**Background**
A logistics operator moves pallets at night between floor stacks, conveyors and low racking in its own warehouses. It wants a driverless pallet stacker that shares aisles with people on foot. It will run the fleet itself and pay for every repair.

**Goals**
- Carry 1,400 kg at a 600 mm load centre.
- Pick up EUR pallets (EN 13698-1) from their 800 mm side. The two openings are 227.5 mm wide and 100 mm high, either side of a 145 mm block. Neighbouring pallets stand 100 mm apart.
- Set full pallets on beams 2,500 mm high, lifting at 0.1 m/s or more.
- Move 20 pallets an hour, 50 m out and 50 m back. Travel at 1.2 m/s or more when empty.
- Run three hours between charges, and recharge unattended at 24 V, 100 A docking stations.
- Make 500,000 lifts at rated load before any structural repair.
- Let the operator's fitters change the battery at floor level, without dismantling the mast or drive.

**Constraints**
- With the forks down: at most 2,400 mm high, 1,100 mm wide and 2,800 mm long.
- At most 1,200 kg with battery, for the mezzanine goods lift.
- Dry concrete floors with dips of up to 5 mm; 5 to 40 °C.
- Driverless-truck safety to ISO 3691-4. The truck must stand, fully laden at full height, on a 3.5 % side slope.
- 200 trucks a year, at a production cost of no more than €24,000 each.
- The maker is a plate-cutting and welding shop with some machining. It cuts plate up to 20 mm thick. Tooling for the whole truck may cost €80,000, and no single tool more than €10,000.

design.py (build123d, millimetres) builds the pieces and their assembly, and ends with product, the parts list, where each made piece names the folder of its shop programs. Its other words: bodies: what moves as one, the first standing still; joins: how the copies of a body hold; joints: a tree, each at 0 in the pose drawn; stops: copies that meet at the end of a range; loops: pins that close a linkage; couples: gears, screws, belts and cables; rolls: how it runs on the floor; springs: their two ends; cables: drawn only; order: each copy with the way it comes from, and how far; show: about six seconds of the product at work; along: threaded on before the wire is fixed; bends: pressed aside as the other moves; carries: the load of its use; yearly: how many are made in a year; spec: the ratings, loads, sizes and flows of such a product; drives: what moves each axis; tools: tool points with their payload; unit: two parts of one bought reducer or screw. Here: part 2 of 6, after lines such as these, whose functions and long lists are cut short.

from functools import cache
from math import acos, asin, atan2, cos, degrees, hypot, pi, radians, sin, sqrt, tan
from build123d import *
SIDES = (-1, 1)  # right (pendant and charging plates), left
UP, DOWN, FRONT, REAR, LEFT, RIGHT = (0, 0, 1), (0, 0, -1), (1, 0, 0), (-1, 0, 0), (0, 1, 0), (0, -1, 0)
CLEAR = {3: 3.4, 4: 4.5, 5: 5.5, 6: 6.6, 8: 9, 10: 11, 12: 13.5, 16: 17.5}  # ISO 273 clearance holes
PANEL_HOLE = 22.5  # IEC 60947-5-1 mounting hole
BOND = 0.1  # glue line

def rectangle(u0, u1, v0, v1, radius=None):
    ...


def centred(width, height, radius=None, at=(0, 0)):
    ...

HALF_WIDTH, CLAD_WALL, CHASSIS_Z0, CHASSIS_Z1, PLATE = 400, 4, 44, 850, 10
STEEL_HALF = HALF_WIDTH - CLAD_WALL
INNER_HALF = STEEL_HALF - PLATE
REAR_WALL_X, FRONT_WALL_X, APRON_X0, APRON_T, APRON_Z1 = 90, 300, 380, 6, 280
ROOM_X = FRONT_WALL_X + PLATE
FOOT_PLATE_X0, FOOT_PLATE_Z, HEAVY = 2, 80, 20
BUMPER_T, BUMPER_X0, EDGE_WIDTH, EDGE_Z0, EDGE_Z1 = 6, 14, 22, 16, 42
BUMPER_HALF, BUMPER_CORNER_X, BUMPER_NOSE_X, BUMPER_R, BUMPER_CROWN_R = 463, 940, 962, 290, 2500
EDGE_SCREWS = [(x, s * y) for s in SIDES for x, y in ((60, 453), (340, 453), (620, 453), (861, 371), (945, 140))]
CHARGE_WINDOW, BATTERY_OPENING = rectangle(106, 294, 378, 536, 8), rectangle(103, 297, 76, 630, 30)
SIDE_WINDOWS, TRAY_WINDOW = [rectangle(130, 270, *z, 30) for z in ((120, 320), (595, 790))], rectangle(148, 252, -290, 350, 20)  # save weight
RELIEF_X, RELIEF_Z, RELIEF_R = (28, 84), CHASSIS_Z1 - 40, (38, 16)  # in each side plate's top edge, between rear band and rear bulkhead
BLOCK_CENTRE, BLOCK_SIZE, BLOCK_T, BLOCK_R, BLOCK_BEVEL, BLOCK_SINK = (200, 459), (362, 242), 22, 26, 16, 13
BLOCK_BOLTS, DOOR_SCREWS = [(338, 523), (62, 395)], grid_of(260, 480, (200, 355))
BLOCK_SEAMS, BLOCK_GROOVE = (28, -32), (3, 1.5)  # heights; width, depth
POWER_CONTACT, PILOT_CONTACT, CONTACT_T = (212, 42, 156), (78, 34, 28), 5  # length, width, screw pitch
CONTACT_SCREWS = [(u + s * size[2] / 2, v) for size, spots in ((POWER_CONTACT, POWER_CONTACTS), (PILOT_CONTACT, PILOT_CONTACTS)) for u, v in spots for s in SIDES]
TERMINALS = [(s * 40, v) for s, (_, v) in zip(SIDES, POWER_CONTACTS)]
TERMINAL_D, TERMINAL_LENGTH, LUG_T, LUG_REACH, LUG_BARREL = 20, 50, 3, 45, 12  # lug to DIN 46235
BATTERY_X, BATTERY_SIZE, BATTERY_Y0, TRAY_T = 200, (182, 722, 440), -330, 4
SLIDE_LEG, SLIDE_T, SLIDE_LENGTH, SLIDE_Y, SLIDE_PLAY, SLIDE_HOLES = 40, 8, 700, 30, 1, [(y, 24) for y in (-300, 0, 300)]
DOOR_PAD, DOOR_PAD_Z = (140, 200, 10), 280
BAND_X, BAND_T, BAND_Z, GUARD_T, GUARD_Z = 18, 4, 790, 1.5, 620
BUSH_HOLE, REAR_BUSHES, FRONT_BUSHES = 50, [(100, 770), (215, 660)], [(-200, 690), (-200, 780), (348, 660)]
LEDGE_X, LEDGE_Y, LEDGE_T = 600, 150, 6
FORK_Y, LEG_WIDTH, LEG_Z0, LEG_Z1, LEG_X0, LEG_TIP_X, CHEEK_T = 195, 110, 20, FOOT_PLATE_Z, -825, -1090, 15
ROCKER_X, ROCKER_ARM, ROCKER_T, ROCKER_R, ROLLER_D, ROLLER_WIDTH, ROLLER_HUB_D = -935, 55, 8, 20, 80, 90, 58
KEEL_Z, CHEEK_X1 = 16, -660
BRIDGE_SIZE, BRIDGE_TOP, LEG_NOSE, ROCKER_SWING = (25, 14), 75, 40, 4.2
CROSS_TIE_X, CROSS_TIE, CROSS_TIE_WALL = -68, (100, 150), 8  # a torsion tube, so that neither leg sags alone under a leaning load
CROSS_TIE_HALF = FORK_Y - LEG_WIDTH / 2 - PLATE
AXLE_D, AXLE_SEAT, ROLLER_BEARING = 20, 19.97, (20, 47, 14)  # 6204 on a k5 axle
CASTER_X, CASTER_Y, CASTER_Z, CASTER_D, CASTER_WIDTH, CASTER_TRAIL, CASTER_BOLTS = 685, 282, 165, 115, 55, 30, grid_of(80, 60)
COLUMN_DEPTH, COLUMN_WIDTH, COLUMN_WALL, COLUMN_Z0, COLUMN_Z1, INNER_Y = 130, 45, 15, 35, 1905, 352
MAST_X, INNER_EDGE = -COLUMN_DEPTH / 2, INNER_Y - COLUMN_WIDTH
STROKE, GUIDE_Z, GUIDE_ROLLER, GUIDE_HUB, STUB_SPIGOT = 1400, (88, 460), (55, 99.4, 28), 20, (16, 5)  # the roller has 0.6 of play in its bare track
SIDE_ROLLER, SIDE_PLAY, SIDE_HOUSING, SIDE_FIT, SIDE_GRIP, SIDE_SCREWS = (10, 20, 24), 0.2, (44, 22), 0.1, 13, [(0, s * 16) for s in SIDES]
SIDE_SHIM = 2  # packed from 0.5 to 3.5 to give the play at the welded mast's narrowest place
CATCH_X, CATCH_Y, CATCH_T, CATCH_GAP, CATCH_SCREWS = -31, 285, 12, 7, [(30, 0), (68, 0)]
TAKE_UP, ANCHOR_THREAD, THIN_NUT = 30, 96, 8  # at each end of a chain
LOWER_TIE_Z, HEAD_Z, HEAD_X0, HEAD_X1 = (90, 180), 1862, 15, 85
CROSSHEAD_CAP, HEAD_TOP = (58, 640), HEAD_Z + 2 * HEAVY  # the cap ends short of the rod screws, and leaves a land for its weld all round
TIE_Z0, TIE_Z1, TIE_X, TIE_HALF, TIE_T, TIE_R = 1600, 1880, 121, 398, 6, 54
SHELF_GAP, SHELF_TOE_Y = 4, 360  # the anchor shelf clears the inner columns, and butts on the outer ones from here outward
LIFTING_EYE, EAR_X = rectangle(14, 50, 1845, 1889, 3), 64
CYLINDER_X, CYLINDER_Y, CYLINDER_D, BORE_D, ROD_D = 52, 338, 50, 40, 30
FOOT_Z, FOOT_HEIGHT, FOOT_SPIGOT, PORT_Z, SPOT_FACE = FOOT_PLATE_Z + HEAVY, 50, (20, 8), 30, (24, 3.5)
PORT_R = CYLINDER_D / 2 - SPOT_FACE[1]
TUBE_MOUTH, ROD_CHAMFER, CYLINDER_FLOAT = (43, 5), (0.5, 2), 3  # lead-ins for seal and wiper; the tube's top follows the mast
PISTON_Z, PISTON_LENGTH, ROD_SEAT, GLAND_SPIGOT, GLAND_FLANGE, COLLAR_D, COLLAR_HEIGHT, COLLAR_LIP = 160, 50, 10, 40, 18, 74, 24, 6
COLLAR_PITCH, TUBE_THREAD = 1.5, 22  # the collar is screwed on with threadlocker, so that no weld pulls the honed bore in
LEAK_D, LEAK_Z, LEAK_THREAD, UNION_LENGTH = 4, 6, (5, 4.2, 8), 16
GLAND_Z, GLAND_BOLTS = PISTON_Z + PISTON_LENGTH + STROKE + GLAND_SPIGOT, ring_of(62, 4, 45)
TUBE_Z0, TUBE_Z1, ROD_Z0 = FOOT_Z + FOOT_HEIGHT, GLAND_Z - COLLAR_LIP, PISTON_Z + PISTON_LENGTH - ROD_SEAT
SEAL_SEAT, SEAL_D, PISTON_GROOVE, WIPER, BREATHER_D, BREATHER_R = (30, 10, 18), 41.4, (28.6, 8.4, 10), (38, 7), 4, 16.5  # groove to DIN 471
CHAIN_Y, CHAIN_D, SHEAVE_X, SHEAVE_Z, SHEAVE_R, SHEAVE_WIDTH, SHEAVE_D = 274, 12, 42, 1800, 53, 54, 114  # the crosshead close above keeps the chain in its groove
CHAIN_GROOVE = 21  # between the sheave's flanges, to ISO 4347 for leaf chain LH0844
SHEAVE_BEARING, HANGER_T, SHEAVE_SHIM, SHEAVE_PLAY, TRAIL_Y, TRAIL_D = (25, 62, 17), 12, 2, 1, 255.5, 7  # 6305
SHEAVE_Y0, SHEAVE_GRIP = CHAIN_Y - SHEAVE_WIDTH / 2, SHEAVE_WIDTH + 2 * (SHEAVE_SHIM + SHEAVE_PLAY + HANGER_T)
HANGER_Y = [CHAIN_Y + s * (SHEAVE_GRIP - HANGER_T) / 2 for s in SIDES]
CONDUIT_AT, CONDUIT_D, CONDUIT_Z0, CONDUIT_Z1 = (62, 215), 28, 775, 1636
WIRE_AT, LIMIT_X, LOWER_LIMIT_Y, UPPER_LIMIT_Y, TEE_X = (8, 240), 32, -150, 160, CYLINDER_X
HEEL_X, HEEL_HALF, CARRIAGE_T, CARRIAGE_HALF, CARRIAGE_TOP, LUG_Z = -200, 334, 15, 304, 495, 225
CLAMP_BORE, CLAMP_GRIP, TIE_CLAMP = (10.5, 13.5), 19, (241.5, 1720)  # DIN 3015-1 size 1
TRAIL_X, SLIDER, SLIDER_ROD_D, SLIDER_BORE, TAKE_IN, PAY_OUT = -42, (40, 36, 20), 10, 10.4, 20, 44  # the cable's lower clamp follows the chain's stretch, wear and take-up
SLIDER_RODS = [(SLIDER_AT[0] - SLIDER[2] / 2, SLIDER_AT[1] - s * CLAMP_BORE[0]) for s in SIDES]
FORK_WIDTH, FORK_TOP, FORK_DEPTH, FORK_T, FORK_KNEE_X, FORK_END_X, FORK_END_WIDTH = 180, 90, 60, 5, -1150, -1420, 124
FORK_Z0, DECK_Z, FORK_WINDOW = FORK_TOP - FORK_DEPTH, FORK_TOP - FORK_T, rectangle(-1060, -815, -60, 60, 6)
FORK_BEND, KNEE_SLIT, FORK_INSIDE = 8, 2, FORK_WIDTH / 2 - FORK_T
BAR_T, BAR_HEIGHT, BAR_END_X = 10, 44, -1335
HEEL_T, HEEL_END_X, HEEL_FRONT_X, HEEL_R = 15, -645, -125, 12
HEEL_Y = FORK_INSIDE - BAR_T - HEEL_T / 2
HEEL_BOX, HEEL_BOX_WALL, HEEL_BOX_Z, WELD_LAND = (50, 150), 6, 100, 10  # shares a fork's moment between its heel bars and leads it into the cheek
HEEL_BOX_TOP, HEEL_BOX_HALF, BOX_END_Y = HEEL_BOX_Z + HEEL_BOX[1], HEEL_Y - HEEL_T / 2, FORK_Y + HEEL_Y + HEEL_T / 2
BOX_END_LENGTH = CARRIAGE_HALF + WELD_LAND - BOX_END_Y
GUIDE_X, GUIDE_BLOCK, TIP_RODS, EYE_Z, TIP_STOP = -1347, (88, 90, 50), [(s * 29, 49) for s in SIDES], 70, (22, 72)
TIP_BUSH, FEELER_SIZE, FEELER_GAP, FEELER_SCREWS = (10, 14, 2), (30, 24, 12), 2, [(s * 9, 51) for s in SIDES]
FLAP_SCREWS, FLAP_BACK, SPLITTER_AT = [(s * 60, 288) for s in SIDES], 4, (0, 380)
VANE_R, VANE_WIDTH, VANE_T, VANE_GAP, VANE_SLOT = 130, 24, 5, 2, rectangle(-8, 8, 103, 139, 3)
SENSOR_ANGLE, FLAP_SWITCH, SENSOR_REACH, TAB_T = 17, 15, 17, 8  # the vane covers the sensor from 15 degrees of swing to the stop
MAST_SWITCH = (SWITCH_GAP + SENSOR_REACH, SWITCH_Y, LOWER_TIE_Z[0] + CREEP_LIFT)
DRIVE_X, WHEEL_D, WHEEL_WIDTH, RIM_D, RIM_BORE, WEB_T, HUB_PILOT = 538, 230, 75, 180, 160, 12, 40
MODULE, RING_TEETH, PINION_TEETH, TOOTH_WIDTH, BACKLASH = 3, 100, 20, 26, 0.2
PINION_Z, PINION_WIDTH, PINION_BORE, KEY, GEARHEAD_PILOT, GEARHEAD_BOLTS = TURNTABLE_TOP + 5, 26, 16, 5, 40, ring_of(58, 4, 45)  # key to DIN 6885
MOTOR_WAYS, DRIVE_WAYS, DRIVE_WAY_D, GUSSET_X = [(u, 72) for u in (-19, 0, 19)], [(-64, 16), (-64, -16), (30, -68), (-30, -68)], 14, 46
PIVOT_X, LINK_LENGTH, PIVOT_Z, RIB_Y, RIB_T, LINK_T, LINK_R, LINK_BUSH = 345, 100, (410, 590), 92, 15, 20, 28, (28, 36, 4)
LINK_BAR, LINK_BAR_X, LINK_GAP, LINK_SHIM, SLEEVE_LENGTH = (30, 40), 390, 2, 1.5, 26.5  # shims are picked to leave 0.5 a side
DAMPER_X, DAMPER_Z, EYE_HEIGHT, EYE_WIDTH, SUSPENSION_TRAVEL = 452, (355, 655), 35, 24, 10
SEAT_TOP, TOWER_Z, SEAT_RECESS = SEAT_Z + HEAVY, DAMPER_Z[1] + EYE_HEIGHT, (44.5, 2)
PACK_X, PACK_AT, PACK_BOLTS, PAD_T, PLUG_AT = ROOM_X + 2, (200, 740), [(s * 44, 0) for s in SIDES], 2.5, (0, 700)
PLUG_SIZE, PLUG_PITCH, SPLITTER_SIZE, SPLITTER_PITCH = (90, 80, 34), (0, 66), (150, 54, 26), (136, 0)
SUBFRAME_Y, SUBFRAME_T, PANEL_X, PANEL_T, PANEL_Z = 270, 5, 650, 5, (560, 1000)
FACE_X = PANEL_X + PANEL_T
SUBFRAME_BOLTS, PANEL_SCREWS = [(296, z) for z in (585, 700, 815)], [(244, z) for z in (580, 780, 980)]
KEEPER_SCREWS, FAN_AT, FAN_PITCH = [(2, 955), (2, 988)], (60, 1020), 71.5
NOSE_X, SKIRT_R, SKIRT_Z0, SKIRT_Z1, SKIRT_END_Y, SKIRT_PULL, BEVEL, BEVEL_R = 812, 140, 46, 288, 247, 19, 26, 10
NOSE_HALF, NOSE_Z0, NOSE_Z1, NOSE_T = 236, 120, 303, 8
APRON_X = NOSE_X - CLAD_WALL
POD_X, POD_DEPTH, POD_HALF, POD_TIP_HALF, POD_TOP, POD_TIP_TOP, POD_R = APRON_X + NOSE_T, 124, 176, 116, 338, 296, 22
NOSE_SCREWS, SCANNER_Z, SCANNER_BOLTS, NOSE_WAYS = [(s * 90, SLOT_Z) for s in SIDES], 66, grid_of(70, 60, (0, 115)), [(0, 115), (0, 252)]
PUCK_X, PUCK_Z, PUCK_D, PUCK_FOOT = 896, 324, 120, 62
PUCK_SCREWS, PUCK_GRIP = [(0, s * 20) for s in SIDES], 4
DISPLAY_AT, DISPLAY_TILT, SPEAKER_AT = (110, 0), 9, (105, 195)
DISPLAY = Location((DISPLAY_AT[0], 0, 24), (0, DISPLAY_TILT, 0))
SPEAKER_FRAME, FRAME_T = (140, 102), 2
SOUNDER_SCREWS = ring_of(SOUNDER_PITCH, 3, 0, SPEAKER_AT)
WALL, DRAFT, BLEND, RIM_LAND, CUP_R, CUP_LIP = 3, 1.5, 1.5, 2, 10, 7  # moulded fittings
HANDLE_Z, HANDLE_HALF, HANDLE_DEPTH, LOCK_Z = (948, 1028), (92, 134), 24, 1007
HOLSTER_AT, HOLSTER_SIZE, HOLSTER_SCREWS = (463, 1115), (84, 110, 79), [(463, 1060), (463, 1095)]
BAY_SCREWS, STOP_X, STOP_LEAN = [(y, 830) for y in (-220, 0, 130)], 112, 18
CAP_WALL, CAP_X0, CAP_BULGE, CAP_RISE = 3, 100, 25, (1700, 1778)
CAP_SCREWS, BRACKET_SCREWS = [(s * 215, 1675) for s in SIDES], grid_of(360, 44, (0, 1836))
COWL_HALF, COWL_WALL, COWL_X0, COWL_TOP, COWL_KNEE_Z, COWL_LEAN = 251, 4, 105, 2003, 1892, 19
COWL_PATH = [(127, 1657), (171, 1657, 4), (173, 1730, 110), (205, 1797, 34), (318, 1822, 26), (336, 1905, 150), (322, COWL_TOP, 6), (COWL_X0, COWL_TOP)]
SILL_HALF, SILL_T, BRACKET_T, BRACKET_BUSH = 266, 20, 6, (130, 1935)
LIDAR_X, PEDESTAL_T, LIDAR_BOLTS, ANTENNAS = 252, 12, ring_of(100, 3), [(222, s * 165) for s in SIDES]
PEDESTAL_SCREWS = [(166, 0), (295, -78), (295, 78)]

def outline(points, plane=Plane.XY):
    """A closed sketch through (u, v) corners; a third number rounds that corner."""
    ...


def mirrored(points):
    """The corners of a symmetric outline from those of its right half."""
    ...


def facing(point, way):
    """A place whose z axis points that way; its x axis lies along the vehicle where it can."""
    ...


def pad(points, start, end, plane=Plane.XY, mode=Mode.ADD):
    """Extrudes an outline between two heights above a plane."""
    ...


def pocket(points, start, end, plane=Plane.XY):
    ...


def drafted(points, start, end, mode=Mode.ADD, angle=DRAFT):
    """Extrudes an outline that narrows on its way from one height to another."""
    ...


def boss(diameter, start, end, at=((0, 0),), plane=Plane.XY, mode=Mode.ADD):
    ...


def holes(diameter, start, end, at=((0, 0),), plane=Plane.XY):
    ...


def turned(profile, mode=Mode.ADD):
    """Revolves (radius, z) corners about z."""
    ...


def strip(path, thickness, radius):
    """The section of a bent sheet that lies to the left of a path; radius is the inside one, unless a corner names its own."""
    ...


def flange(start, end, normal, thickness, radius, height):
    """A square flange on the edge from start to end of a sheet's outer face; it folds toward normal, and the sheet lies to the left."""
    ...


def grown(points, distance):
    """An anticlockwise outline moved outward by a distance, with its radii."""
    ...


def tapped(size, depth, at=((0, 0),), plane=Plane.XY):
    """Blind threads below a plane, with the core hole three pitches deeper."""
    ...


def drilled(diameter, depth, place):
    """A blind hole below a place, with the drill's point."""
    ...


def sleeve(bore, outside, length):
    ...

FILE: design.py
def handle_form(inset):
    (low, high), (narrow, wide) = HANDLE_Z, HANDLE_HALF
    with BuildPart() as body:
        loft([outline(grown(mirrored([(narrow - z / 2, low + z / 4, 16), (wide - 0.65 * z, high - z / 20, 5)]), -1.05 * inset), Plane.XY.offset(z + land))
              for z, land in ((0, 0), (0, RIM_LAND), (HANDLE_DEPTH - RIM_LAND - inset, RIM_LAND))], ruled=True)
        drafted(grown(mirrored([(62, 985, 10), (90, high + 10)]), inset), HANDLE_DEPTH, WALL - inset, Mode.SUBTRACT)
    return body.part


def make_lock_handle():
    with BuildPart() as part:
        add(handle_form(0))
        add(handle_form(WALL), mode=Mode.SUBTRACT)
        holes(PANEL_HOLE, 0, WALL, [(0, LOCK_Z)])
    return part.part


def make_lock_keeper():
    """A hook that the lock's tongue swings up into; it holds the front cover down."""
    mouth, throat, back = LOCK_Z - 11, LOCK_Z + 11, LOCK_Z + 27
    with BuildPart() as part:
        pad(strip([(790, 25), (FACE_X, 25), (FACE_X, -10)], 3, 3), 940, 1040)
        pad([(PANEL_X, 945), (700, 945), (750, mouth), (766, mouth, 2), (766, throat, 2), (777, throat, 2), (777, mouth, 4), (789, mouth, 4), (789, back, 6), (752, back, 6), (728, 998), (PANEL_X, 998)],
            -30, 30, Plane.XZ, Mode.INTERSECT)
        holes(CLEAR[5], FACE_X, FACE_X + 3, KEEPER_SCREWS, Plane.YZ)
    return part.part


def holster_form(inset):
    """z runs from the mouth down to the ledge that the pendant rests on."""
    width, height, depth = HOLSTER_SIZE
    with BuildPart() as body:
        drafted(grown(rectangle(-width / 2, width / 2, 0, depth, 9), -inset), 0, height - inset)
        fillet(body.edges().group_by(Axis.Z)[-1], WALL + BLEND - inset)
    return body.part


def holster_moulding():
    _, height, depth = HOLSTER_SIZE
    with BuildPart() as part:
        add(holster_form(0))
        add(holster_form(WALL), mode=Mode.SUBTRACT)
        pocket(rectangle(-27, 27, 9, depth - 7, 3), height - WALL, height)
        pocket(mirrored([(31, 0), (28, height - 12, 4)]), -depth, 10 - depth, Plane.XZ)  # leaves the pendant's keys free
    return part.part


def make_holster():
    with BuildPart() as part:
        add(holster_moulding())
        holes(CLEAR[4], -8, 0, [(0, HOLSTER_AT[1] - v) for _, v in HOLSTER_SCREWS], Plane.XZ)
    return part.part


def make_nose_plate():
    with BuildPart() as part:
        pad(mirrored([(POD_HALF, SKIRT_Z0), (POD_HALF, NOSE_Z0, 5), (NOSE_HALF, NOSE_Z0, 4), (NOSE_HALF, NOSE_Z1, 4), (POD_HALF, NOSE_Z1, 5), (POD_HALF, POD_TOP, POD_R)]), 0, NOSE_T)
        pocket(rectangle(-56, 56, SCANNER_Z - 4, 272, 6), 0, NOSE_T)
        holes(CLEAR[6], 0, NOSE_T, NOSE_SCREWS)
    return part.part


def make_lidar_seat():
    slope = (POD_TOP - POD_TIP_TOP) / POD_DEPTH
    with BuildPart() as part:
        boss(PUCK_FOOT, -40, 0)
        split(bisect_by=Plane((0, 0, POD_TOP - slope * (PUCK_X - POD_X) - PUCK_Z), z_dir=(slope, 0, 1)).offset(BOND + 0.05))
        holes(14, -40, 0)
        holes(CLEAR[3], -40, 0, PUCK_SCREWS)
        holes(7, -40, -PUCK_GRIP, PUCK_SCREWS)
    return part.part


def make_contact_block():
    with BuildPart() as part:
        pad(centred(*BLOCK_SIZE, BLOCK_R), 0, BLOCK_T)
        chamfer(part.edges().group_by(Axis.Z)[-1], BLOCK_BEVEL)
        bolts = [(u - BLOCK_CENTRE[0], v - BLOCK_CENTRE[1]) for u, v in BLOCK_BOLTS]
        holes(CLEAR[10], 0, BLOCK_T, bolts)
        holes(26, BLOCK_T - BLOCK_SINK, BLOCK_T, bolts)
        holes(CLEAR[6], 0, BLOCK_T, CONTACT_SCREWS)
        holes(TERMINAL_D + 1, 0, BLOCK_T, TERMINALS)
        for v in BLOCK_SEAMS:
            pocket(centred(BLOCK_SIZE[0], BLOCK_GROOVE[0], at=(0, v)), BLOCK_T - BLOCK_GROOVE[1], BLOCK_T)
    return part.part


def countersunk(size, at, face):
    with Locations(*[face * Pos(u, v) for u, v in at]):
        CounterSinkHole(CLEAR[size] / 2, 1.12 * size, counter_sink_angle=90)


def contact(length, width, pitch):
    with BuildPart() as part:
        pad(centred(length, width, 3), 0, CONTACT_T)
        countersunk(6, [(s * pitch / 2, 0) for s in SIDES], Pos(0, 0, CONTACT_T))
    return part.part


def make_power_contact():
    return contact(*POWER_CONTACT)


def make_pilot_contact():
    return contact(*PILOT_CONTACT)


def make_contact_post():
    """Is silver-soldered to the back of a long plate; the cable's lug is clamped on its end, with no plastic in the joint."""
    with BuildPart() as part:
        boss(TERMINAL_D, 0, TERMINAL_LENGTH)
        tapped(10, 20, plane=Plane.XY.offset(TERMINAL_LENGTH))
    return part.part


def make_battery_door():
    with BuildPart() as part:
        pad(rectangle(52, 348, 60, 650, 12), -3, 0, Plane.XZ)
        holes(CLEAR[8], -3, 0, DOOR_SCREWS, Plane.XZ)
    return part.part


def make_door_pad():
    width, height, thickness = DOOR_PAD
    with BuildPart() as part:
        pad(centred(width, height, 10), 0, thickness)
        pocket(centred(width - 30, height - 30, 6), 0, thickness)
    return part.part


def make_speaker_frame():
    outside, window = SPEAKER_FRAME
    with BuildPart() as part:
        pad(centred(outside, outside - 12, 8, SPEAKER_AT), 0, FRAME_T)
        pocket(centred(window, window, 4, SPEAKER_AT), 0, FRAME_T)
        holes(CLEAR[4], 0, FRAME_T, SOUNDER_SCREWS)
    return part.part


def housing_form(inset):
    rim = grown(centred(176, 236, 22, DISPLAY_AT), -inset)
    with BuildPart() as body:
        pad(rim, 0, RIM_LAND)
        drafted(rim, RIM_LAND, 45, angle=11)
        split(bisect_by=Plane(DISPLAY).offset(-inset), keep=Keep.BOTTOM)
        fillet(body.faces().filter_by(Plane(DISPLAY))[0].edges(), WALL + BLEND - inset)
    return body.part


def make_display_housing():
    with BuildPart() as part:
        add(housing_form(0))
        add(housing_form(WALL), mode=Mode.SUBTRACT)
        drafted(centred(98, 172, 3, DISPLAY_AT), 0, 60, Mode.SUBTRACT)
    return part.part


# Head

def cheek_path(side):
    top = COWL_TOP + 30
    return [(side * COWL_HALF, 1640), (side * COWL_HALF, COWL_KNEE_Z), (side * (COWL_HALF - (top - COWL_KNEE_Z) * tan(radians(COWL_LEAN))), top)]


def head_width(gap):
    narrow = COWL_HALF - (COWL_TOP - COWL_KNEE_Z) * tan(radians(COWL_LEAN)) - gap
    return mirrored([(COWL_HALF - gap, 1640), (COWL_HALF - gap, COWL_KNEE_Z - 1), (narrow, COWL_TOP - 12), (narrow, COWL_TOP + 10)])


def make_head_cowl():
    with BuildPart() as part:
        pad(strip(COWL_PATH, COWL_WALL, 4), -COWL_HALF - 5, COWL_HALF + 5, Plane.XZ)
        pad(head_width(0), 0, 400, Plane.YZ, Mode.INTERSECT)
        for diameter, spots in ((CLEAR[6], PEDESTAL_SCREWS), (CLEAR[12], ANTENNAS), (24, [(LIDAR_X, 0)])):
            holes(diameter, COWL_TOP - COWL_WALL, COWL_TOP, spots)
    return part.part


def head_cheek(side):
    low, high = TIE_X + CAP_WALL + 2, TIE_X + CAP_WALL + CAP_BULGE + 2
    front = grown(strip(COWL_PATH, COWL_WALL, 4)[:len(COWL_PATH)], 1.5)[1:-2]
    lean = radians(COWL_LEAN)
    with BuildPart() as part:
        pad(strip(cheek_path(side)[::-side], COWL_WALL, 8), 90, 360, Plane.YZ)
        pad([(low, front[0][1]), *front, (319, COWL_TOP + 32), (COWL_X0, COWL_TOP + 32), (COWL_X0, TIE_Z1 + 2), (high, TIE_Z1 + 2), (high, CAP_RISE[1]), (low, CAP_RISE[0])],
            -300, 300, Plane.XZ, Mode.INTERSECT)
        split(bisect_by=Plane((0, side * (COWL_HALF - (COWL_TOP - COWL_KNEE_Z) * tan(lean)), COWL_TOP), z_dir=(0, side * sin(lean), -cos(lean))))
    return part.part


def make_right_head_cheek():
    return head_cheek(-1)


def make_left_head_cheek():
    return head_cheek(1)


def make_head_sill():
    with BuildPart() as part:
        pad(rectangle(-SILL_HALF, SILL_HALF, TIE_Z0 + 2, 1653, 3), 0, SILL_T, Plane.YZ)
    return part.part


def make_head_bracket():
    x0, top = TIE_X - TIE_T - BRACKET_T, COWL_TOP - COWL_WALL
    with BuildPart() as part:
        pad(strip([(310, top), (x0, top), (x0, 1798)], BRACKET_T, BRACKET_T), -COWL_HALF, COWL_HALF, Plane.XZ)
        pad([(u, v - 6) for u, v in head_width(3)], 0, 400, Plane.YZ, Mode.INTERSECT)
        holes(6, x0, x0 + BRACKET_T, BRACKET_SCREWS, Plane.YZ)
        holes(6, top - BRACKET_T, top, PEDESTAL_SCREWS)
        holes(12, top - BRACKET_T, top, ANTENNAS)
        holes(24, top - BRACKET_T, top, [(LIDAR_X, 0)])
        holes(BUSH_HOLE, x0, x0 + BRACKET_T, [BRACKET_BUSH], Plane.YZ)
        pocket(centred(280, 140, 20, (0, 1800)), x0, x0 + BRACKET_T, Plane.YZ)
    return part.part


def make_lidar_pedestal():
    with BuildPart() as part:
        pad(rectangle(152, LIDAR_X + 74, -92, 92, 12), 0, PEDESTAL_T)
        holes(CLEAR[6], 0, PEDESTAL_T, PEDESTAL_SCREWS)
        holes(24, 0, PEDESTAL_T, [(LIDAR_X, 0)])
        countersunk(5, LIDAR_BOLTS, facing((LIDAR_X, 0, 0), DOWN))
    return part.part


# Chassis weldment

def make_leg():
    with BuildPart() as part:
        pad(rectangle(LEG_X0, FRONT_WALL_X, -LEG_WIDTH / 2, LEG_WIDTH / 2), LEG_Z0, LEG_Z1)
    return part.part


def make_leg_nose():
    with BuildPart() as part:
        pad(rectangle(0, LEG_NOSE, -LEG_WIDTH / 2, LEG_WIDTH / 2), LEG_Z0, LEG_Z1)
    return part.part


def make_leg_cheek():
    with BuildPart() as part:
        pad([(LEG_TIP_X + 10, 28), (-1020, 28, 40), (-965, KEEL_Z, 80), (-890, KEEL_Z, 80), (-850, LEG_Z0, 80), (-735, LEG_Z0, 80), (CHEEK_X1, 28), (CHEEK_X1, LEG_Z1),
             (LEG_TIP_X + 10, LEG_Z1)], -CHEEK_T / 2, CHEEK_T / 2, Plane.XZ)
        holes(AXLE_D, -CHEEK_T, CHEEK_T, [(ROCKER_X, ROLLER_D / 2)], Plane.XZ)
    return part.part


def make_leg_bridge():
    with BuildPart() as part:
        pad(centred(BRIDGE_SIZE[0], LEG_WIDTH), -BRIDGE_SIZE[1], 0)
        holes(8, -BRIDGE_SIZE[1], 0)
    return part.part


def make_cross_tie():
    section = centred(*CROSS_TIE, 2 * CROSS_TIE_WALL)
    with BuildPart() as part:
        pad(section, -CROSS_TIE_HALF, CROSS_TIE_HALF)
        pocket(grown(section, -CROSS_TIE_WALL), -CROSS_TIE_HALF, CROSS_TIE_HALF)
    return part.part


def make_cross_tie_end():
    with BuildPart() as part:
        pad(centred(*CROSS_TIE, 5), 0, PLATE)
        holes(12, 0, PLATE, [(0, CROSS_TIE[1] / 4)])  # vents the tube while it is welded
    return part.part


def make_rear_band():
    with BuildPart() as part:
        pad(rectangle(-INNER_HALF, INNER_HALF, BAND_Z, CHASSIS_Z1), 0, BAND_T)
        holes(14, 0, BAND_T, BAY_SCREWS)  # for the driver
    return part.part


def make_rear_guard():
    with BuildPart() as part:
        pad(rectangle(-INNER_HALF, INNER_HALF, GUARD_Z, BAND_Z), 0, GUARD_T)
    return part.part


BATTERY_Z = LEG_Z1 + TRAY_T + SLIDE_T
SLIDE_LEVELS = [(BATTERY_Z - SLIDE_T, 1), (BATTERY_Z + BATTERY_SIZE[2] + SLIDE_PLAY + SLIDE_T, -1)]  # a slide's corner, and the way its upright leg points
SLIDE_SCREWS = [(SLIDE_Y + u, z + way * v) for z, way in SLIDE_LEVELS for u, v in SLIDE_HOLES]


def make_rear_bulkhead():
    notches = [p for y in (-FORK_Y, FORK_Y) for p in ((y - LEG_WIDTH / 2 - 0.3, CHASSIS_Z0), (y - LEG_WIDTH / 2 - 0.3, LEG_Z1), (y + LEG_WIDTH / 2 + 0.3, LEG_Z1), (y + LEG_WIDTH / 2 + 0.3, CHASSIS_Z0))]
    with BuildPart() as part:
        pad([(-INNER_HALF, CHASSIS_Z0), *notches, (INNER_HALF, CHASSIS_Z0), (INNER_HALF, CHASSIS_Z1), (-INNER_HALF, CHASSIS_Z1)], 0, PLATE, Plane.YZ)
        holes(BUSH_HOLE, 0, PLATE, REAR_BUSHES, Plane.YZ)
        holes(6, 0, PLATE, BAY_SCREWS + SLIDE_SCREWS, Plane.YZ)
        holes(5, 0, PLATE, unit_screws(PLUG_PITCH, PLUG_AT), Plane.YZ)
    return part.part


def make_front_bulkhead():
    with BuildPart() as part:
        pad(mirrored([(270, LEG_Z0), (300, CHASSIS_Z0), (INNER_HALF, CHASSIS_Z0), (INNER_HALF, CHASSIS_Z1)]), 0, PLATE, Plane.YZ)
        holes(BUSH_HOLE, 0, PLATE, FRONT_BUSHES, Plane.YZ)
        holes(36, 0, PLATE, [PACK_AT], Plane.YZ)
        holes(6, 0, PLATE, SLIDE_SCREWS, Plane.YZ)
        holes(CLEAR[10], 0, PLATE, [(PACK_AT[0] + u, PACK_AT[1] + v) for u, v in PACK_BOLTS], Plane.YZ)
        holes(8, 0, PLATE, [(s * y, z) for s in SIDES for y, z in SUBFRAME_BOLTS], Plane.YZ)
    return part.part


def side_plate(openings, thread, screws):
    """The relief in its top edge leads the mast's pull into the column's weld below the weld's end."""
    (x0, x1), (r0, r1) = RELIEF_X, RELIEF_R
    relief = [(x1, CHASSIS_Z1), (x1, RELIEF_Z, r1), (x0, RELIEF_Z, r0), (x0, CHASSIS_Z1)]
    with BuildPart() as part:
        pad([(0, CHASSIS_Z0), (APRON_X0, CHASSIS_Z0), (APRON_X0, CHASSIS_Z1, 30), *relief, (0, CHASSIS_Z1)], -PLATE / 2, PLATE / 2, Plane.XZ)
        for opening in openings:
            pocket(opening, -PLATE, PLATE, Plane.XZ)
        holes(thread, -PLATE, PLATE, screws, Plane.XZ)
    return part.part


def make_right_side_plate():
    return side_plate([CHARGE_WINDOW, *SIDE_WINDOWS], 10, BLOCK_BOLTS)


def make_left_side_plate():
    return side_plate([BATTERY_OPENING], 8, DOOR_SCREWS)


def apron_path(x0):
    return [(x0, -STEEL_HALF), (APRON_X, -STEEL_HALF), (APRON_X, STEEL_HALF), (x0, STEEL_HALF)]


def make_apron():
    with BuildPart() as part:
        pad(strip(apron_path(APRON_X0), APRON_T, SKIRT_R - CLAD_WALL - APRON_T + 2), CHASSIS_Z0, APRON_Z1)
        for diameter, spots in ((6, NOSE_SCREWS), (CLEAR[5], SCANNER_BOLTS), (24, NOSE_WAYS)):
            holes(diameter, APRON_X - APRON_T, APRON_X, spots, Plane.YZ)
    return part.part


def bumper_plan():
    return [(BUMPER_X0, -BUMPER_HALF), (BUMPER_CORNER_X, -BUMPER_HALF, BUMPER_R), (BUMPER_NOSE_X, 0, BUMPER_CROWN_R), (BUMPER_CORNER_X, BUMPER_HALF, BUMPER_R), (BUMPER_X0, BUMPER_HALF)]


def make_bumper_plate():
    inner = [(0, 6 - INNER_HALF), (APRON_X - 16, 6 - INNER_HALF, 122), (APRON_X - 16, INNER_HALF - 6, 122), (0, INNER_HALF - 6)]
    with BuildPart() as part:
        pad(bumper_plan(), 0, BUMPER_T)
        pocket(inner, 0, BUMPER_T)
        holes(5, 0, BUMPER_T, EDGE_SCREWS)
    return part.part


def make_caster_plate():
    x1, y1 = APRON_X - APRON_T - CASTER_X, STEEL_HALF - APRON_T - CASTER_Y
    with BuildPart() as part:
        pad([(-62, -52, 20), (x1, -52), (x1, y1, SKIRT_R - CLAD_WALL - APRON_T + 3), (-62, y1)], -RIB_T / 2, RIB_T / 2)
        holes(CLEAR[8], -RIB_T, RIB_T, CASTER_BOLTS)
    return part.part


def make_cover_ledge():
    with BuildPart() as part:
        pad(mirrored([(30, -32, 8), (30, 0)]), -LEDGE_T, 0)
    return part.part


def limit_screws(y):
    return [(LIMIT_X, y + s * 11) for s in SIDES]


ENCODER_SCREWS, TEE_SCREWS = [(20, WIRE_AT[1] - 80), (20, WIRE_AT[1] + 20)], [(TEE_X + s * 24, 0) for s in SIDES]


def make_foot_plate():
    with BuildPart() as part:
        pad(rectangle(FOOT_PLATE_X0, REAR_WALL_X, -INNER_HALF, INNER_HALF), 0, HEAVY)
        for s in SIDES:
            holes(CLEAR[10], 0, HEAVY, [(CYLINDER_X, s * CYLINDER_Y)])
            drilled(FOOT_SPIGOT[0], FOOT_SPIGOT[1] + 1, Pos(CYLINDER_X, s * CYLINDER_Y, HEAVY))
        holes(5, 0, HEAVY, [*limit_screws(LOWER_LIMIT_Y), *ENCODER_SCREWS, *TEE_SCREWS])
    return part.part

def make_battery_tray():
    with BuildPart() as part:
        pad(strip([(BATTERY_Y0 - TRAY_T, 70), (BATTERY_Y0 - TRAY_T, 0), (INNER_HALF, 0)], TRAY_T, 4), REAR_WALL_X + PLATE + 6, FRONT_WALL_X - 6, Plane.YZ)
        pocket(TRAY_WINDOW, 0, TRAY_T)
    return part.part


def make_battery_slide():
    """One of four angles along the battery's long edges; z = 0 lies on a bulkhead."""
    with BuildPart() as part:
        pad([(0, 0), (SLIDE_LEG, 0), (SLIDE_LEG, SLIDE_T), (SLIDE_T, SLIDE_T), (SLIDE_T, SLIDE_LEG), (0, SLIDE_LEG)], -SLIDE_LENGTH / 2, SLIDE_LENGTH / 2, Plane.YZ)
        countersunk(6, SLIDE_HOLES, Pos(0, 0, SLIDE_T))
    return part.part


def make_suspension_rib():
    top = TOWER_Z + RIB_T
    with BuildPart() as part:
        pad([(ROOM_X, 345), (370, 385, 10), (370, top, 12), (490, top), (490, top + 30, 8), (ROOM_X, top + 90)], -RIB_T / 2, RIB_T / 2, Plane.XZ)
        holes(16, -RIB_T, RIB_T, [(PIVOT_X, z) for z in PIVOT_Z], Plane.XZ)
    return part.part


def make_spring_bridge():
    with BuildPart() as part:
        pad(centred(64, 2 * RIB_Y + 24, 4), 0, RIB_T)
    return part.part


def make_damper_lug():
    with BuildPart() as part:
        pad(mirrored([(22, 0), (18, EYE_HEIGHT + 18, 16)]), -PLATE / 2, PLATE / 2, Plane.XZ)
        holes(12.2, -PLATE, PLATE, [(0, EYE_HEIGHT)], Plane.XZ)
    return part.part


# Mast

def channel():
    """The rolled mast section: the back of its web lies on y = 0."""
    half, wall = COLUMN_DEPTH / 2, COLUMN_WALL  # the profile's web is as thick as its flanges
    return mirrored([(half, 0), (half, COLUMN_WIDTH), (half - wall, COLUMN_WIDTH), (half - wall, wall)])


def make_outer_column():
    with BuildPart() as part:
        pad(channel(), COLUMN_Z0, COLUMN_Z1)
    return part.part


def make_inner_column():
    with BuildPart() as part:
        pad(channel(), COLUMN_Z0, COLUMN_Z1)
        for z in GUIDE_Z:  # blind, so that the side rollers' track stays whole
            drilled(STUB_SPIGOT[0], STUB_SPIGOT[1] + 1, Plane.XZ.location * Pos(0, z))
    return part.part


def make_top_tie():
    with BuildPart() as part:
        pad(strip([(0, -TIE_HALF), (TIE_X, -TIE_HALF), (TIE_X, TIE_HALF), (0, TIE_HALF)], TIE_T, TIE_R - TIE_T), TIE_Z0, COLUMN_Z1 + 5)
        pad([(-5, TIE_Z0 - 5), (TIE_X + 5, TIE_Z0 - 5), (TIE_X + 5, TIE_Z1), (EAR_X, TIE_Z1), (EAR_X, COLUMN_Z1, 12), (-5, COLUMN_Z1)], -HALF_WIDTH, HALF_WIDTH, Plane.XZ, Mode.INTERSECT)
        pocket(LIFTING_EYE, -HALF_WIDTH, HALF_WIDTH, Plane.XZ)
        holes(6, TIE_X - TIE_T, TIE_X, [*CAP_SCREWS, TIE_CLAMP], Plane.YZ)
        holes(CLEAR[6], TIE_X - TIE_T, TIE_X, BRACKET_SCREWS, Plane.YZ)
    return part.part


def make_anchor_shelf():
    """Welded to the outer columns' flanges as well as to the top tie, so that their twist under the rollers doesn't bend the tie's thin web."""
    x1, half = TIE_X - TIE_T, TIE_HALF - TIE_T
    with BuildPart() as part:
        right = [(HEAD_X0, 28 - CYLINDER_Y), (SHELF_GAP, 16 - CYLINDER_Y), (SHELF_GAP, SHELF_GAP - SHELF_TOE_Y), (0, -SHELF_TOE_Y), (0, -half), (x1, -half, TIE_R - TIE_T + 1)]
        pad([*right, *[(p[0], -p[1], *p[2:]) for p in reversed(right)]], 0, HEAVY)
        holes(CYLINDER_D + 2 * CYLINDER_FLOAT, 0, HEAVY, [(CYLINDER_X, s * CYLINDER_Y) for s in SIDES])
        holes(CLEAR[16], 0, HEAVY, [(SHEAVE_X + SHEAVE_R, s * CHAIN_Y) for s in SIDES])
        holes(CONDUIT_D + 0.4, 0, HEAVY, [CONDUIT_AT])
        pocket(rectangle(40, 92, -180, 120, 20), 0, HEAVY)
        holes(5, 0, HEAVY, limit_screws(UPPER_LIMIT_Y))
    return part.part


def make_conduit():
    return sleeve(CONDUIT_D - 4, CONDUIT_D, CONDUIT_Z1 - CONDUIT_Z0)


def make_conduit_tab():
    with BuildPart() as part:
        pad([(-22, -22, 12), (REAR_WALL_X - CONDUIT_AT[0], -22), (REAR_WALL_X - CONDUIT_AT[0], 22), (-22, 22, 12)], 0, LEDGE_T)
        holes(CONDUIT_D + 0.4, 0, LEDGE_T)
    return part.part


def make_lower_tie():
    with BuildPart() as part:
        pad(rectangle(-INNER_EDGE, INNER_EDGE, *LOWER_TIE_Z), -PLATE, 0, Plane.YZ)
        pad(centred(40, 120, 5, (UPPER_LIMIT_Y, LOWER_TIE_Z[1])), -PLATE, 0, Plane.YZ)  # the vane for the upper limit sensor
        pad(centred(40, 30, 5, MAST_SWITCH[1:]), -PLATE, 0, Plane.YZ)  # covers the mast switch while the forks are down
        for s in SIDES:  # room for the chain anchors as they are taken up
            pocket(centred(40, 2 * TAKE_UP, 8, (s * CHAIN_Y, LOWER_TIE_Z[1])), -PLATE, 0, Plane.YZ)
    return part.part


def make_switch_post():
    with BuildPart() as part:
        pad(mirrored([(16, FOOT_Z - MAST_SWITCH[2]), (16, 16, 8)]), -TAB_T, 0)
        holes(12, -TAB_T, 0)
    return part.part


def make_crosshead():
    half = [(HEAD_X1, -CYLINDER_Y - 22, 10), (HEAD_X0, -CYLINDER_Y - 22), (0, -INNER_Y), (0, -INNER_EDGE), (HEAD_X0, -INNER_EDGE)]
    with BuildPart() as part:
        pad([*half, *[(p[0], -p[1], *p[2:]) for p in reversed(half)]], 0, HEAVY)
        holes(CLEAR[12], 0, HEAVY, [(CYLINDER_X, s * CYLINDER_Y) for s in SIDES])
    return part.part


def make_crosshead_cap():
    """Doubles the head beam's depth over the sheaves, where no rib has room below; the carriage stops are screwed to it."""
    with BuildPart() as part:
        pad(centred(*CROSSHEAD_CAP, 5, ((HEAD_X0 + HEAD_X1) / 2, 0)), 0, HEAVY)
        holes(8, 0, HEAVY, [(x, s * CATCH_Y) for s in SIDES for x, _ in CATCH_SCREWS])
    return part.part


def make_carriage_stop():
    """Reaches back from the crosshead over the step in a carriage cheek, and keeps the rollers in their tracks."""
    with BuildPart() as part:
        pad(rectangle(CATCH_X, HEAD_X1 - 3, -20, 20, 2), 0, CATCH_T)
        holes(CLEAR[8], 0, CATCH_T, CATCH_SCREWS)
    return part.part


def make_crosshead_rib():
    half = HANGER_Y[0] - HANGER_T / 2
    with BuildPart() as part:
        pad(rectangle(-half, half, -43, 0), -HANGER_T / 2, HANGER_T / 2, Plane.YZ)
    return part.part


def make_sheave_hanger():
    with BuildPart() as part:
        pad(mirrored([(26, -30, 22), (26, HEAD_Z - SHEAVE_Z)]), -HANGER_T / 2, HANGER_T / 2, Plane.XZ)
        holes(SHEAVE_BEARING[0], -HANGER_T, HANGER_T, plane=Plane.XZ)
    return part.part


# Turned pieces: (radius, z) along the outside and the bore, and grooves as (root diameter, from, to)

STUB_SEAT, STUB_END, STUB_COLLAR = 6, 31, 62  # a 5 mm fillet runs round the collar, under the roller's rim
STUB_OUTSIDE = [(STUB_SPIGOT[0] / 2 - 1.05, -STUB_SPIGOT[1]), (STUB_SPIGOT[0] / 2 - 0.05, 1 - STUB_SPIGOT[1]), (STUB_SPIGOT[0] / 2 - 0.05, 0), (STUB_COLLAR / 2, 0), (STUB_COLLAR / 2, STUB_SEAT),
                (GUIDE_ROLLER[0] / 2 + 0.008, STUB_SEAT), (GUIDE_ROLLER[0] / 2 + 0.008, STUB_END - 0.6), (GUIDE_ROLLER[0] / 2 - 0.6, STUB_END)]
STUB_GROOVE = (52, STUB_SEAT + GUIDE_HUB, STUB_SEAT + GUIDE_HUB + 2.15)  # DIN 471
STUB_FLOOR = STUB_END - SIDE_HOUSING[1] - SIDE_SHIM
STUB_SOCKET = [(SIDE_HOUSING[0] / 2, STUB_FLOOR), (SIDE_HOUSING[0] / 2, STUB_END - 0.5), (SIDE_HOUSING[0] / 2 + 0.5, STUB_END)]
SLEEVE_OUTSIDE = [(LINK_BUSH[0] / 2 - 0.5, 0), (LINK_BUSH[0] / 2 - 0.03, 0.5), (LINK_BUSH[0] / 2 - 0.03, SLEEVE_LENGTH - 0.5), (LINK_BUSH[0] / 2 - 0.5, SLEEVE_LENGTH)]
SLEEVE_BORE = 16.5
AXLE_HALF, AXLE_COLLAR = LEG_WIDTH / 2 - 0.5, ROLLER_WIDTH / 2 - ROLLER_BEARING[2]
AXLE_OUTSIDE = [(AXLE_D / 2 - 0.6, -AXLE_HALF), (AXLE_D / 2 + 0.005, 1 - AXLE_HALF), (AXLE_D / 2 + 0.005, -AXLE_COLLAR), (13, -AXLE_COLLAR),
                (13, AXLE_COLLAR), (AXLE_D / 2 + 0.005, AXLE_COLLAR), (AXLE_D / 2 + 0.005, AXLE_HALF - 1), (AXLE_D / 2 - 0.6, AXLE_HALF)]
PIN_HALF = LEG_WIDTH / 2 + CHEEK_T
ROCKER_PIN_OUTSIDE = [(AXLE_D / 2 - 1, -PIN_HALF), (AXLE_D / 2 - 0.025, 1 - PIN_HALF), (AXLE_D / 2 - 0.025, PIN_HALF - 1), (AXLE_D / 2 - 1, PIN_HALF)]
ROCKER_PIN_GROOVE = (AXLE_D - 2, -4.5, 4.5)  # for the tip of the set screw
SHEAVE_PIN_OUTSIDE = [(15.5, -4), (16, -3.5), (16, 0), (SHEAVE_BEARING[0] / 2 - 0.01, 0), (SHEAVE_BEARING[0] / 2 - 0.01, SHEAVE_GRIP + 6), (SHEAVE_BEARING[0] / 2 - 1, SHEAVE_GRIP + 7)]
SHEAVE_PIN_GROOVE = (23.9, SHEAVE_GRIP + SHEAVE_SHIM, SHEAVE_GRIP + SHEAVE_SHIM + 1.3)  # DIN 471, behind a shim that is picked to suit the welded hangers
SHEAVE_OUTSIDE = [(SHEAVE_D / 2 - 0.5, 0), (SHEAVE_D / 2, 0.5), (SHEAVE_D / 2, SHEAVE_WIDTH - 0.5), (SHEAVE_D / 2 - 0.5, SHEAVE_WIDTH)]
SHEAVE_SEAT = [(SHEAVE_BEARING[1] / 2 + 0.6, 0), (SHEAVE_BEARING[1] / 2 - 0.006, 1), (SHEAVE_BEARING[1] / 2 - 0.006, SHEAVE_BEARING[2]), (27, SHEAVE_BEARING[2])]
SHEAVE_BORE = [*SHEAVE_SEAT, *[(r, SHEAVE_WIDTH - z) for r, z in reversed(SHEAVE_SEAT)]]
SHEAVE_GROOVES = [(2 * SHEAVE_R - d, y - SHEAVE_Y0 - width / 2, y - SHEAVE_Y0 + width / 2) for d, y, width in ((TRAIL_D, TRAIL_Y, 9), (CHAIN_D, CHAIN_Y, CHAIN_GROOVE))]
FOOT_TOP = PISTON_Z - FOOT_Z
FOOT_OUTSIDE = [(FOOT_SPIGOT[0] / 2 - 1.1, -FOOT_SPIGOT[1]), (FOOT_SPIGOT[0] / 2 - 0.1, 1 - FOOT_SPIGOT[1]), (FOOT_SPIGOT[0] / 2 - 0.1, 0), (CYLINDER_D / 2 - 1, 0), (CYLINDER_D / 2, 1),
                (CYLINDER_D / 2, FOOT_HEIGHT - 2), (CYLINDER_D / 2 - 2, FOOT_HEIGHT), (BORE_D / 2 - 0.1, FOOT_HEIGHT), (BORE_D / 2 - 0.1, FOOT_TOP - 1), (BORE_D / 2 - 1.1, FOOT_TOP)]
COLLAR_OUTSIDE = [(COLLAR_D / 2 - 1, -COLLAR_HEIGHT), (COLLAR_D / 2, 1 - COLLAR_HEIGHT), (COLLAR_D / 2, -0.5), (COLLAR_D / 2 - 0.5, 0)]
COLLAR_RELIEF = (CYLINDER_D + 0.5, -COLLAR_LIP - 2 * COLLAR_PITCH, -COLLAR_LIP)
COLLAR_BORE = [(CYLINDER_D / 2 + 0.5, -COLLAR_HEIGHT), (CYLINDER_D / 2, 0.5 - COLLAR_HEIGHT), (CYLINDER_D / 2, -COLLAR_LIP),
               (TUBE_MOUTH[0] / 2, -COLLAR_LIP), (TUBE_MOUTH[0] / 2, -3), (TUBE_MOUTH[0] / 2 + 1, 0)]
GLAND_OUTSIDE = [(BORE_D / 2 - 1, -GLAND_SPIGOT), (BORE_D / 2 - 0.03, 1 - GLAND_SPIGOT), (BORE_D / 2 - 0.03, 0), (COLLAR_D / 2, 0), (COLLAR_D / 2, GLAND_FLANGE - 1), (COLLAR_D / 2 - 1, GLAND_FLANGE)]
GLAND_BORE = [(ROD_D / 2 + 0.8, -GLAND_SPIGOT), (ROD_D / 2 + 0.04, 1.5 - GLAND_SPIGOT), (ROD_D / 2 + 0.04, GLAND_FLANGE - WIPER[1]), (WIPER[0] / 2, GLAND_FLANGE - WIPER[1]),
              (WIPER[0] / 2, GLAND_FLANGE - 1), (WIPER[0] / 2 + 0.5, GLAND_FLANGE)]
PISTON_OUTSIDE = [(SEAL_SEAT[0] / 2 - 1, 0), (SEAL_SEAT[0] / 2, 3), (SEAL_SEAT[0] / 2, SEAL_SEAT[2]), (BORE_D / 2 - 0.05, SEAL_SEAT[2]),
                  (BORE_D / 2 - 0.05, PISTON_LENGTH - 0.5), (BORE_D / 2 - 0.55, PISTON_LENGTH)]
PISTON_BORE = [(ROD_D / 2 + 0.02, PISTON_LENGTH - ROD_SEAT), (ROD_D / 2 + 0.02, PISTON_LENGTH - 0.5), (ROD_D / 2 + 0.5, PISTON_LENGTH)]
OIL_POCKET, OIL_WAY = (10, 7), 4
HUB_OUTSIDE = [(RIM_D / 2 - 1, 0), (RIM_D / 2, 1), (RIM_D / 2, WHEEL_WIDTH - 3), (RIM_D / 2 - 1, WHEEL_WIDTH)]
HUB_BORE = [(HUB_PILOT / 2, 0), (HUB_PILOT / 2, WEB_T - 1), (HUB_PILOT / 2 + 1, WEB_T), (RIM_BORE / 2 - 4, WEB_T), (RIM_BORE / 2, WEB_T + 4), (RIM_BORE / 2, WHEEL_WIDTH)]
PINION_TIP = MODULE * (PINION_TEETH + 2) / 2
PINION_OUTSIDE = [(PINION_TIP - 1, 0), (PINION_TIP, 1), (PINION_TIP, PINION_WIDTH - 1), (PINION_TIP - 1, PINION_WIDTH)]
PINION_HOLE = [(PINION_BORE / 2 + 0.5, 0), (PINION_BORE / 2, 0.5), (PINION_BORE / 2, PINION_WIDTH)]
KEYWAY_TOP = PINION_BORE / 2 + 2.3


def lathe_body(outside, bore=None, grooves=()):
    turned([*outside, *reversed(bore or [(0, outside[0][1]), (0, outside[-1][1])])])
    for root, z0, z1 in grooves:
        turned(rectangle(root / 2, 200, z0, z1), Mode.SUBTRACT)


def blind_bore(profile):
    turned([(0, profile[0][1]), *profile, (0, profile[-1][1])], Mode.SUBTRACT)


def make_roller_stub():
    with BuildPart() as part:
        lathe_body(STUB_OUTSIDE, grooves=[STUB_GROOVE])
        blind_bore(STUB_SOCKET)
        holes(4, 0, STUB_FLOOR, SIDE_SCREWS)
    return part.part


def make_side_shim():
    with BuildPart() as part:
        boss(SIDE_HOUSING[0] - 1, 0, SIDE_SHIM)
        holes(CLEAR[4], 0, SIDE_SHIM, SIDE_SCREWS)
    return part.part


def make_link_sleeve():
    """The journal of a link's bush; an M16 screw clamps it to its plate with 70 kN."""
    with BuildPart() as part:
        lathe_body(SLEEVE_OUTSIDE)
        holes(SLEEVE_BORE, 0, SLEEVE_LENGTH)
    return part.part


def make_roller_axle():
    with BuildPart() as part:
        lathe_body(AXLE_OUTSIDE)
    return part.part


def make_rocker_pin():
    with BuildPart() as part:
        lathe_body(ROCKER_PIN_OUTSIDE, grooves=[ROCKER_PIN_GROOVE])
    return part.part


def make_rocker_plate():
    with BuildPart() as part:
        with BuildSketch():
            SlotCenterToCenter(2 * ROCKER_ARM, 2 * ROCKER_R)
        extrude(amount=ROCKER_T)
        holes(AXLE_D, 0, ROCKER_T)
        holes(AXLE_SEAT, 0, ROCKER_T, [(s * ROCKER_ARM, 0) for s in SIDES])
    return part.part


def make_sheave():
    with BuildPart() as part:
        lathe_body(SHEAVE_OUTSIDE, SHEAVE_BORE, SHEAVE_GROOVES)
    return part.part


def make_sheave_pin():
    with BuildPart() as part:
        lathe_body(SHEAVE_PIN_OUTSIDE, grooves=[SHEAVE_PIN_GROOVE])
    return part.part


def make_cylinder_foot():
    with BuildPart() as part:
        lathe_body(FOOT_OUTSIDE)
        tapped(10, 18, plane=-Plane.XY.offset(-FOOT_SPIGOT[1]))
        holes(8, PORT_Z, FOOT_TOP)
        holes(SPOT_FACE[0], PORT_R, CYLINDER_D, [(0, PORT_Z)], Plane.XZ)
        tapped(14, 17, [(0, PORT_Z)], Plane.XZ.offset(PORT_R))  # ISO 9974 port M14 x 1.5
    return part.part


def make_cylinder_tube():
    length = TUBE_Z1 - TUBE_Z0
    with BuildPart() as part:
        lathe_body([(CYLINDER_D / 2, 0), (CYLINDER_D / 2, length)], [(BORE_D / 2, 0), (BORE_D / 2, length - TUBE_MOUTH[1]), (TUBE_MOUTH[0] / 2, length)])
    return part.part


def make_cylinder_collar():
    with BuildPart() as part:
        lathe_body(COLLAR_OUTSIDE, COLLAR_BORE)
        holes(*COLLAR_RELIEF)
        tapped(6, 14, GLAND_BOLTS)
    return part.part


def make_cylinder_gland():
    with BuildPart() as part:
        lathe_body(GLAND_OUTSIDE, GLAND_BORE)
        holes(CLEAR[6], 0, GLAND_FLANGE, GLAND_BOLTS)
        pocket(rectangle(0, BREATHER_R, -BREATHER_D / 2, BREATHER_D / 2), -GLAND_SPIGOT, GLAND_FLANGE)  # leads from the room above the piston to the leak-off port; the wiper closes its top
        holes(LEAK_THREAD[1], 0, COLLAR_D, [(0, LEAK_Z)], Plane.YZ)
        holes(LEAK_THREAD[0], COLLAR_D / 2 - LEAK_THREAD[2], COLLAR_D, [(0, LEAK_Z)], Plane.YZ)
    return part.part


def make_piston():
    with BuildPart() as part:
        lathe_body(PISTON_OUTSIDE, grooves=[PISTON_GROOVE])
        blind_bore(PISTON_BORE)
        tapped(12, 19, plane=Plane.XY.offset(PISTON_LENGTH - ROD_SEAT))  # blind, so that no oil passes the seal
        holes(OIL_POCKET[0], 0, OIL_POCKET[1])
        holes(OIL_WAY, 0, BORE_D, [(0, 4)], Plane.YZ)  # lets oil under the whole piston while it stands on the foot
    return part.part


def make_piston_rod():
    length, radius, (depth, run) = HEAD_Z - ROD_Z0, ROD_D / 2, ROD_CHAMFER
    with BuildPart() as part:
        lathe_body([(radius - depth, 0), (radius, run), (radius, length - run), (radius - depth, length)])
        tapped(12, 24, plane=Plane.XY.offset(length))
        tapped(12, 24, plane=-Plane.XY)
    return part.part


# Carriage and forks

def make_carriage_plate():
    side, outer, inner, top = FORK_INSIDE + 0.3, HEEL_Y + HEEL_T / 2 + 0.3, HEEL_Y - HEEL_T / 2 - 0.3, DECK_Z + HEEL_R + 0.3
    notch = [(-side, FORK_Z0), (-side, DECK_Z, 6), (-outer, DECK_Z), (-outer, top), (-inner, top), (-inner, FORK_TOP)]
    bottom = [(y + u, *rest) for y in (-FORK_Y, FORK_Y) for u, *rest in mirrored(notch)]
    with BuildPart() as part:
        pad([(-HEEL_HALF, FORK_Z0), *bottom, (HEEL_HALF, FORK_Z0), (HEEL_HALF, CARRIAGE_TOP, 35), (-HEEL_HALF, CARRIAGE_TOP, 35)], 0, CARRIAGE_T, Plane.YZ)
        holes(5, 0, CARRIAGE_T, FLAP_SCREWS + unit_screws(SPLITTER_PITCH, SPLITTER_AT), Plane.YZ)
        pocket(VANE_SLOT, 0, CARRIAGE_T, Plane.YZ)
    return part.part


def make_carriage_cheek():
    """Sits over the heel box and leaves the plate free beside the fork, so that no hard spot draws the fork's moment into one corner."""
    x0, (low, high), step = HEEL_X + CARRIAGE_T, GUIDE_Z, HEAD_TOP - STROKE - CATCH_GAP
    saddle = [(x0, HEEL_BOX_TOP), (x0 + HEEL_BOX[0], HEEL_BOX_TOP, 2 * HEEL_BOX_WALL - 1), (x0 + HEEL_BOX[0], HEEL_BOX_Z), (-95, low - 40, 25)]
    with BuildPart() as part:
        pad([*saddle, (-20, low - 40, 25), (-20, step), (CATCH_X - 2, step), (-42, high + 40, 12), (-110, high + 40, 20), (x0, 455)], -CARRIAGE_T / 2, CARRIAGE_T / 2, Plane.XZ)
        holes(STUB_SPIGOT[0], -CARRIAGE_T, CARRIAGE_T, [(MAST_X, z) for z in GUIDE_Z], Plane.XZ)
        pocket(rectangle(-150, -85, 305, 415, 25), -CARRIAGE_T, CARRIAGE_T, Plane.XZ)
    return part.part


def make_chain_lug():
    edge, plan = CARRIAGE_HALF - CARRIAGE_T - CHAIN_Y, Plane((SHEAVE_R - SHEAVE_X, -CHAIN_Y, 0))
    with BuildPart() as part:
        pad([(-110, edge), (-110, -5, 10), (-66, -54, 10), (23, -42, 4), (23, edge + 10, 4), (-8, edge + 10), (-8, edge)], -HEAVY / 2, HEAVY / 2)
        holes(CLEAR[16], -HEAVY, HEAVY)
        holes(8, -HEAVY, HEAVY, SLIDER_RODS, plan)
        holes(DRIVE_WAY_D, -HEAVY, HEAVY, [(TRAIL_X, TRAIL_Y)], plan)
        tapped(4, 8, plane=Plane(facing((WIRE_AT[0] - SHEAVE_X + SHEAVE_R, WIRE_AT[1] - CHAIN_Y, -HEAVY / 2), DOWN)))
    return part.part


def make_tensioner_slider():
    """Carries the cable's lower clamp on z = 0, and runs on two rods."""
    width, height, depth = SLIDER
    with BuildPart() as part:
        pad(centred(width, height), -depth, 0)
        holes(SLIDER_BORE, -height, height, [(s * CLAMP_BORE[0], -depth / 2) for s in SIDES], Plane.XZ)
        holes(6, -depth, 0)
    return part.part


def make_fork():
    """The slit at each knee is welded shut on to the bar behind it; the deck runs on under the carriage plate."""
    reach, tongue = FORK_T + FORK_BEND, HEEL_Y - HEEL_T / 2 - 0.3
    wide, narrow = FORK_WIDTH / 2 - reach, FORK_END_WIDTH / 2 - reach
    with BuildPart() as part:
        right = [(FORK_END_X, -narrow), (FORK_KNEE_X, -wide), (FORK_KNEE_X, 1 - wide), (FORK_KNEE_X + KNEE_SLIT, 1 - wide), (FORK_KNEE_X + KNEE_SLIT, -wide), (HEEL_X, -wide)]
        corners = [*right, *[(x, -y) for x, y in reversed(right)]]
        pad(corners, DECK_Z, FORK_TOP)
        pad(rectangle(HEEL_X, HEEL_FRONT_X, -tongue, tongue), DECK_Z, FORK_TOP)
        for k in (0, 4, 6, 10):
            flange((*corners[k + 1], FORK_TOP), (*corners[k], FORK_TOP), DOWN, FORK_T, FORK_BEND, FORK_DEPTH)
        for a, b in ((corners[0], corners[1]), (corners[11], corners[10])):
            along = (Vector(b) - Vector(a)).normalized()
            pocket([(-1, FORK_Z0 - 1), (62, FORK_Z0 - 1), (-1, FORK_Z0 + 22)], -20, 20, Plane((*a, 0), x_dir=along, z_dir=along.cross(Vector(UP))))
        pocket(FORK_WINDOW, DECK_Z, FORK_TOP)
    return part.part


def make_fork_bar():
    """Lines a flange from the heel, past the window and round the knee, to the tip guide."""
    taper = atan2((FORK_WIDTH - FORK_END_WIDTH) / 2, FORK_KNEE_X - FORK_END_X)
    knee = FORK_KNEE_X - FORK_BEND * tan(taper / 2)
    with BuildPart() as part:
        pad(strip([(HEEL_FRONT_X - 15, FORK_INSIDE), (knee, FORK_INSIDE), (BAR_END_X, FORK_INSIDE - (knee - BAR_END_X) * tan(taper))], BAR_T, 2 * BAR_T), -BAR_HEIGHT / 2, BAR_HEIGHT / 2)
    return part.part


def heel_tube(start, end):
    section = centred(*HEEL_BOX, 2 * HEEL_BOX_WALL)
    with BuildPart() as part:
        pad(section, start, end)
        pocket(grown(section, -HEEL_BOX_WALL), start, end)
    return part.part


def make_heel_box():
    return heel_tube(-HEEL_BOX_HALF, HEEL_BOX_HALF)


def make_heel_box_end():
    return heel_tube(0, BOX_END_LENGTH)


def make_heel_bar():
    x0, top = HEEL_X + CARRIAGE_T, HEEL_BOX_TOP + WELD_LAND
    with BuildPart() as part:
        pad([(HEEL_END_X, DECK_Z - 20), (HEEL_END_X + 220, FORK_Z0), (HEEL_FRONT_X, FORK_Z0, 15), (HEEL_FRONT_X, top, 15), (x0, top), (x0, DECK_Z, HEEL_R), (HEEL_END_X, DECK_Z)],
            -HEEL_T / 2, HEEL_T / 2, Plane.XZ)
        holes(16, -HEEL_T, HEEL_T, [(x0 + HEEL_BOX[0] / 2, HEEL_BOX_TOP - 25)], Plane.XZ)  # vents the heel box while it is welded
    return part.part


def make_tip_guide():
    length, width, height = GUIDE_BLOCK
    with BuildPart() as part:
        pad(rectangle(-width / 2, width / 2, DECK_Z - height, DECK_Z), 0, length, Plane.YZ)
        holes(TIP_BUSH[1], 0, length, TIP_RODS, Plane.YZ)
        holes(12, 0, length, [(0, EYE_Z)], Plane.YZ)
        drilled(16, length - 24, facing((0, 0, EYE_Z), REAR))
        tapped(6, 14, plane=Plane(facing((0, *TIP_STOP), REAR)))
        tapped(4, 10, FEELER_SCREWS, Plane.YZ.offset(length))
    return part.part
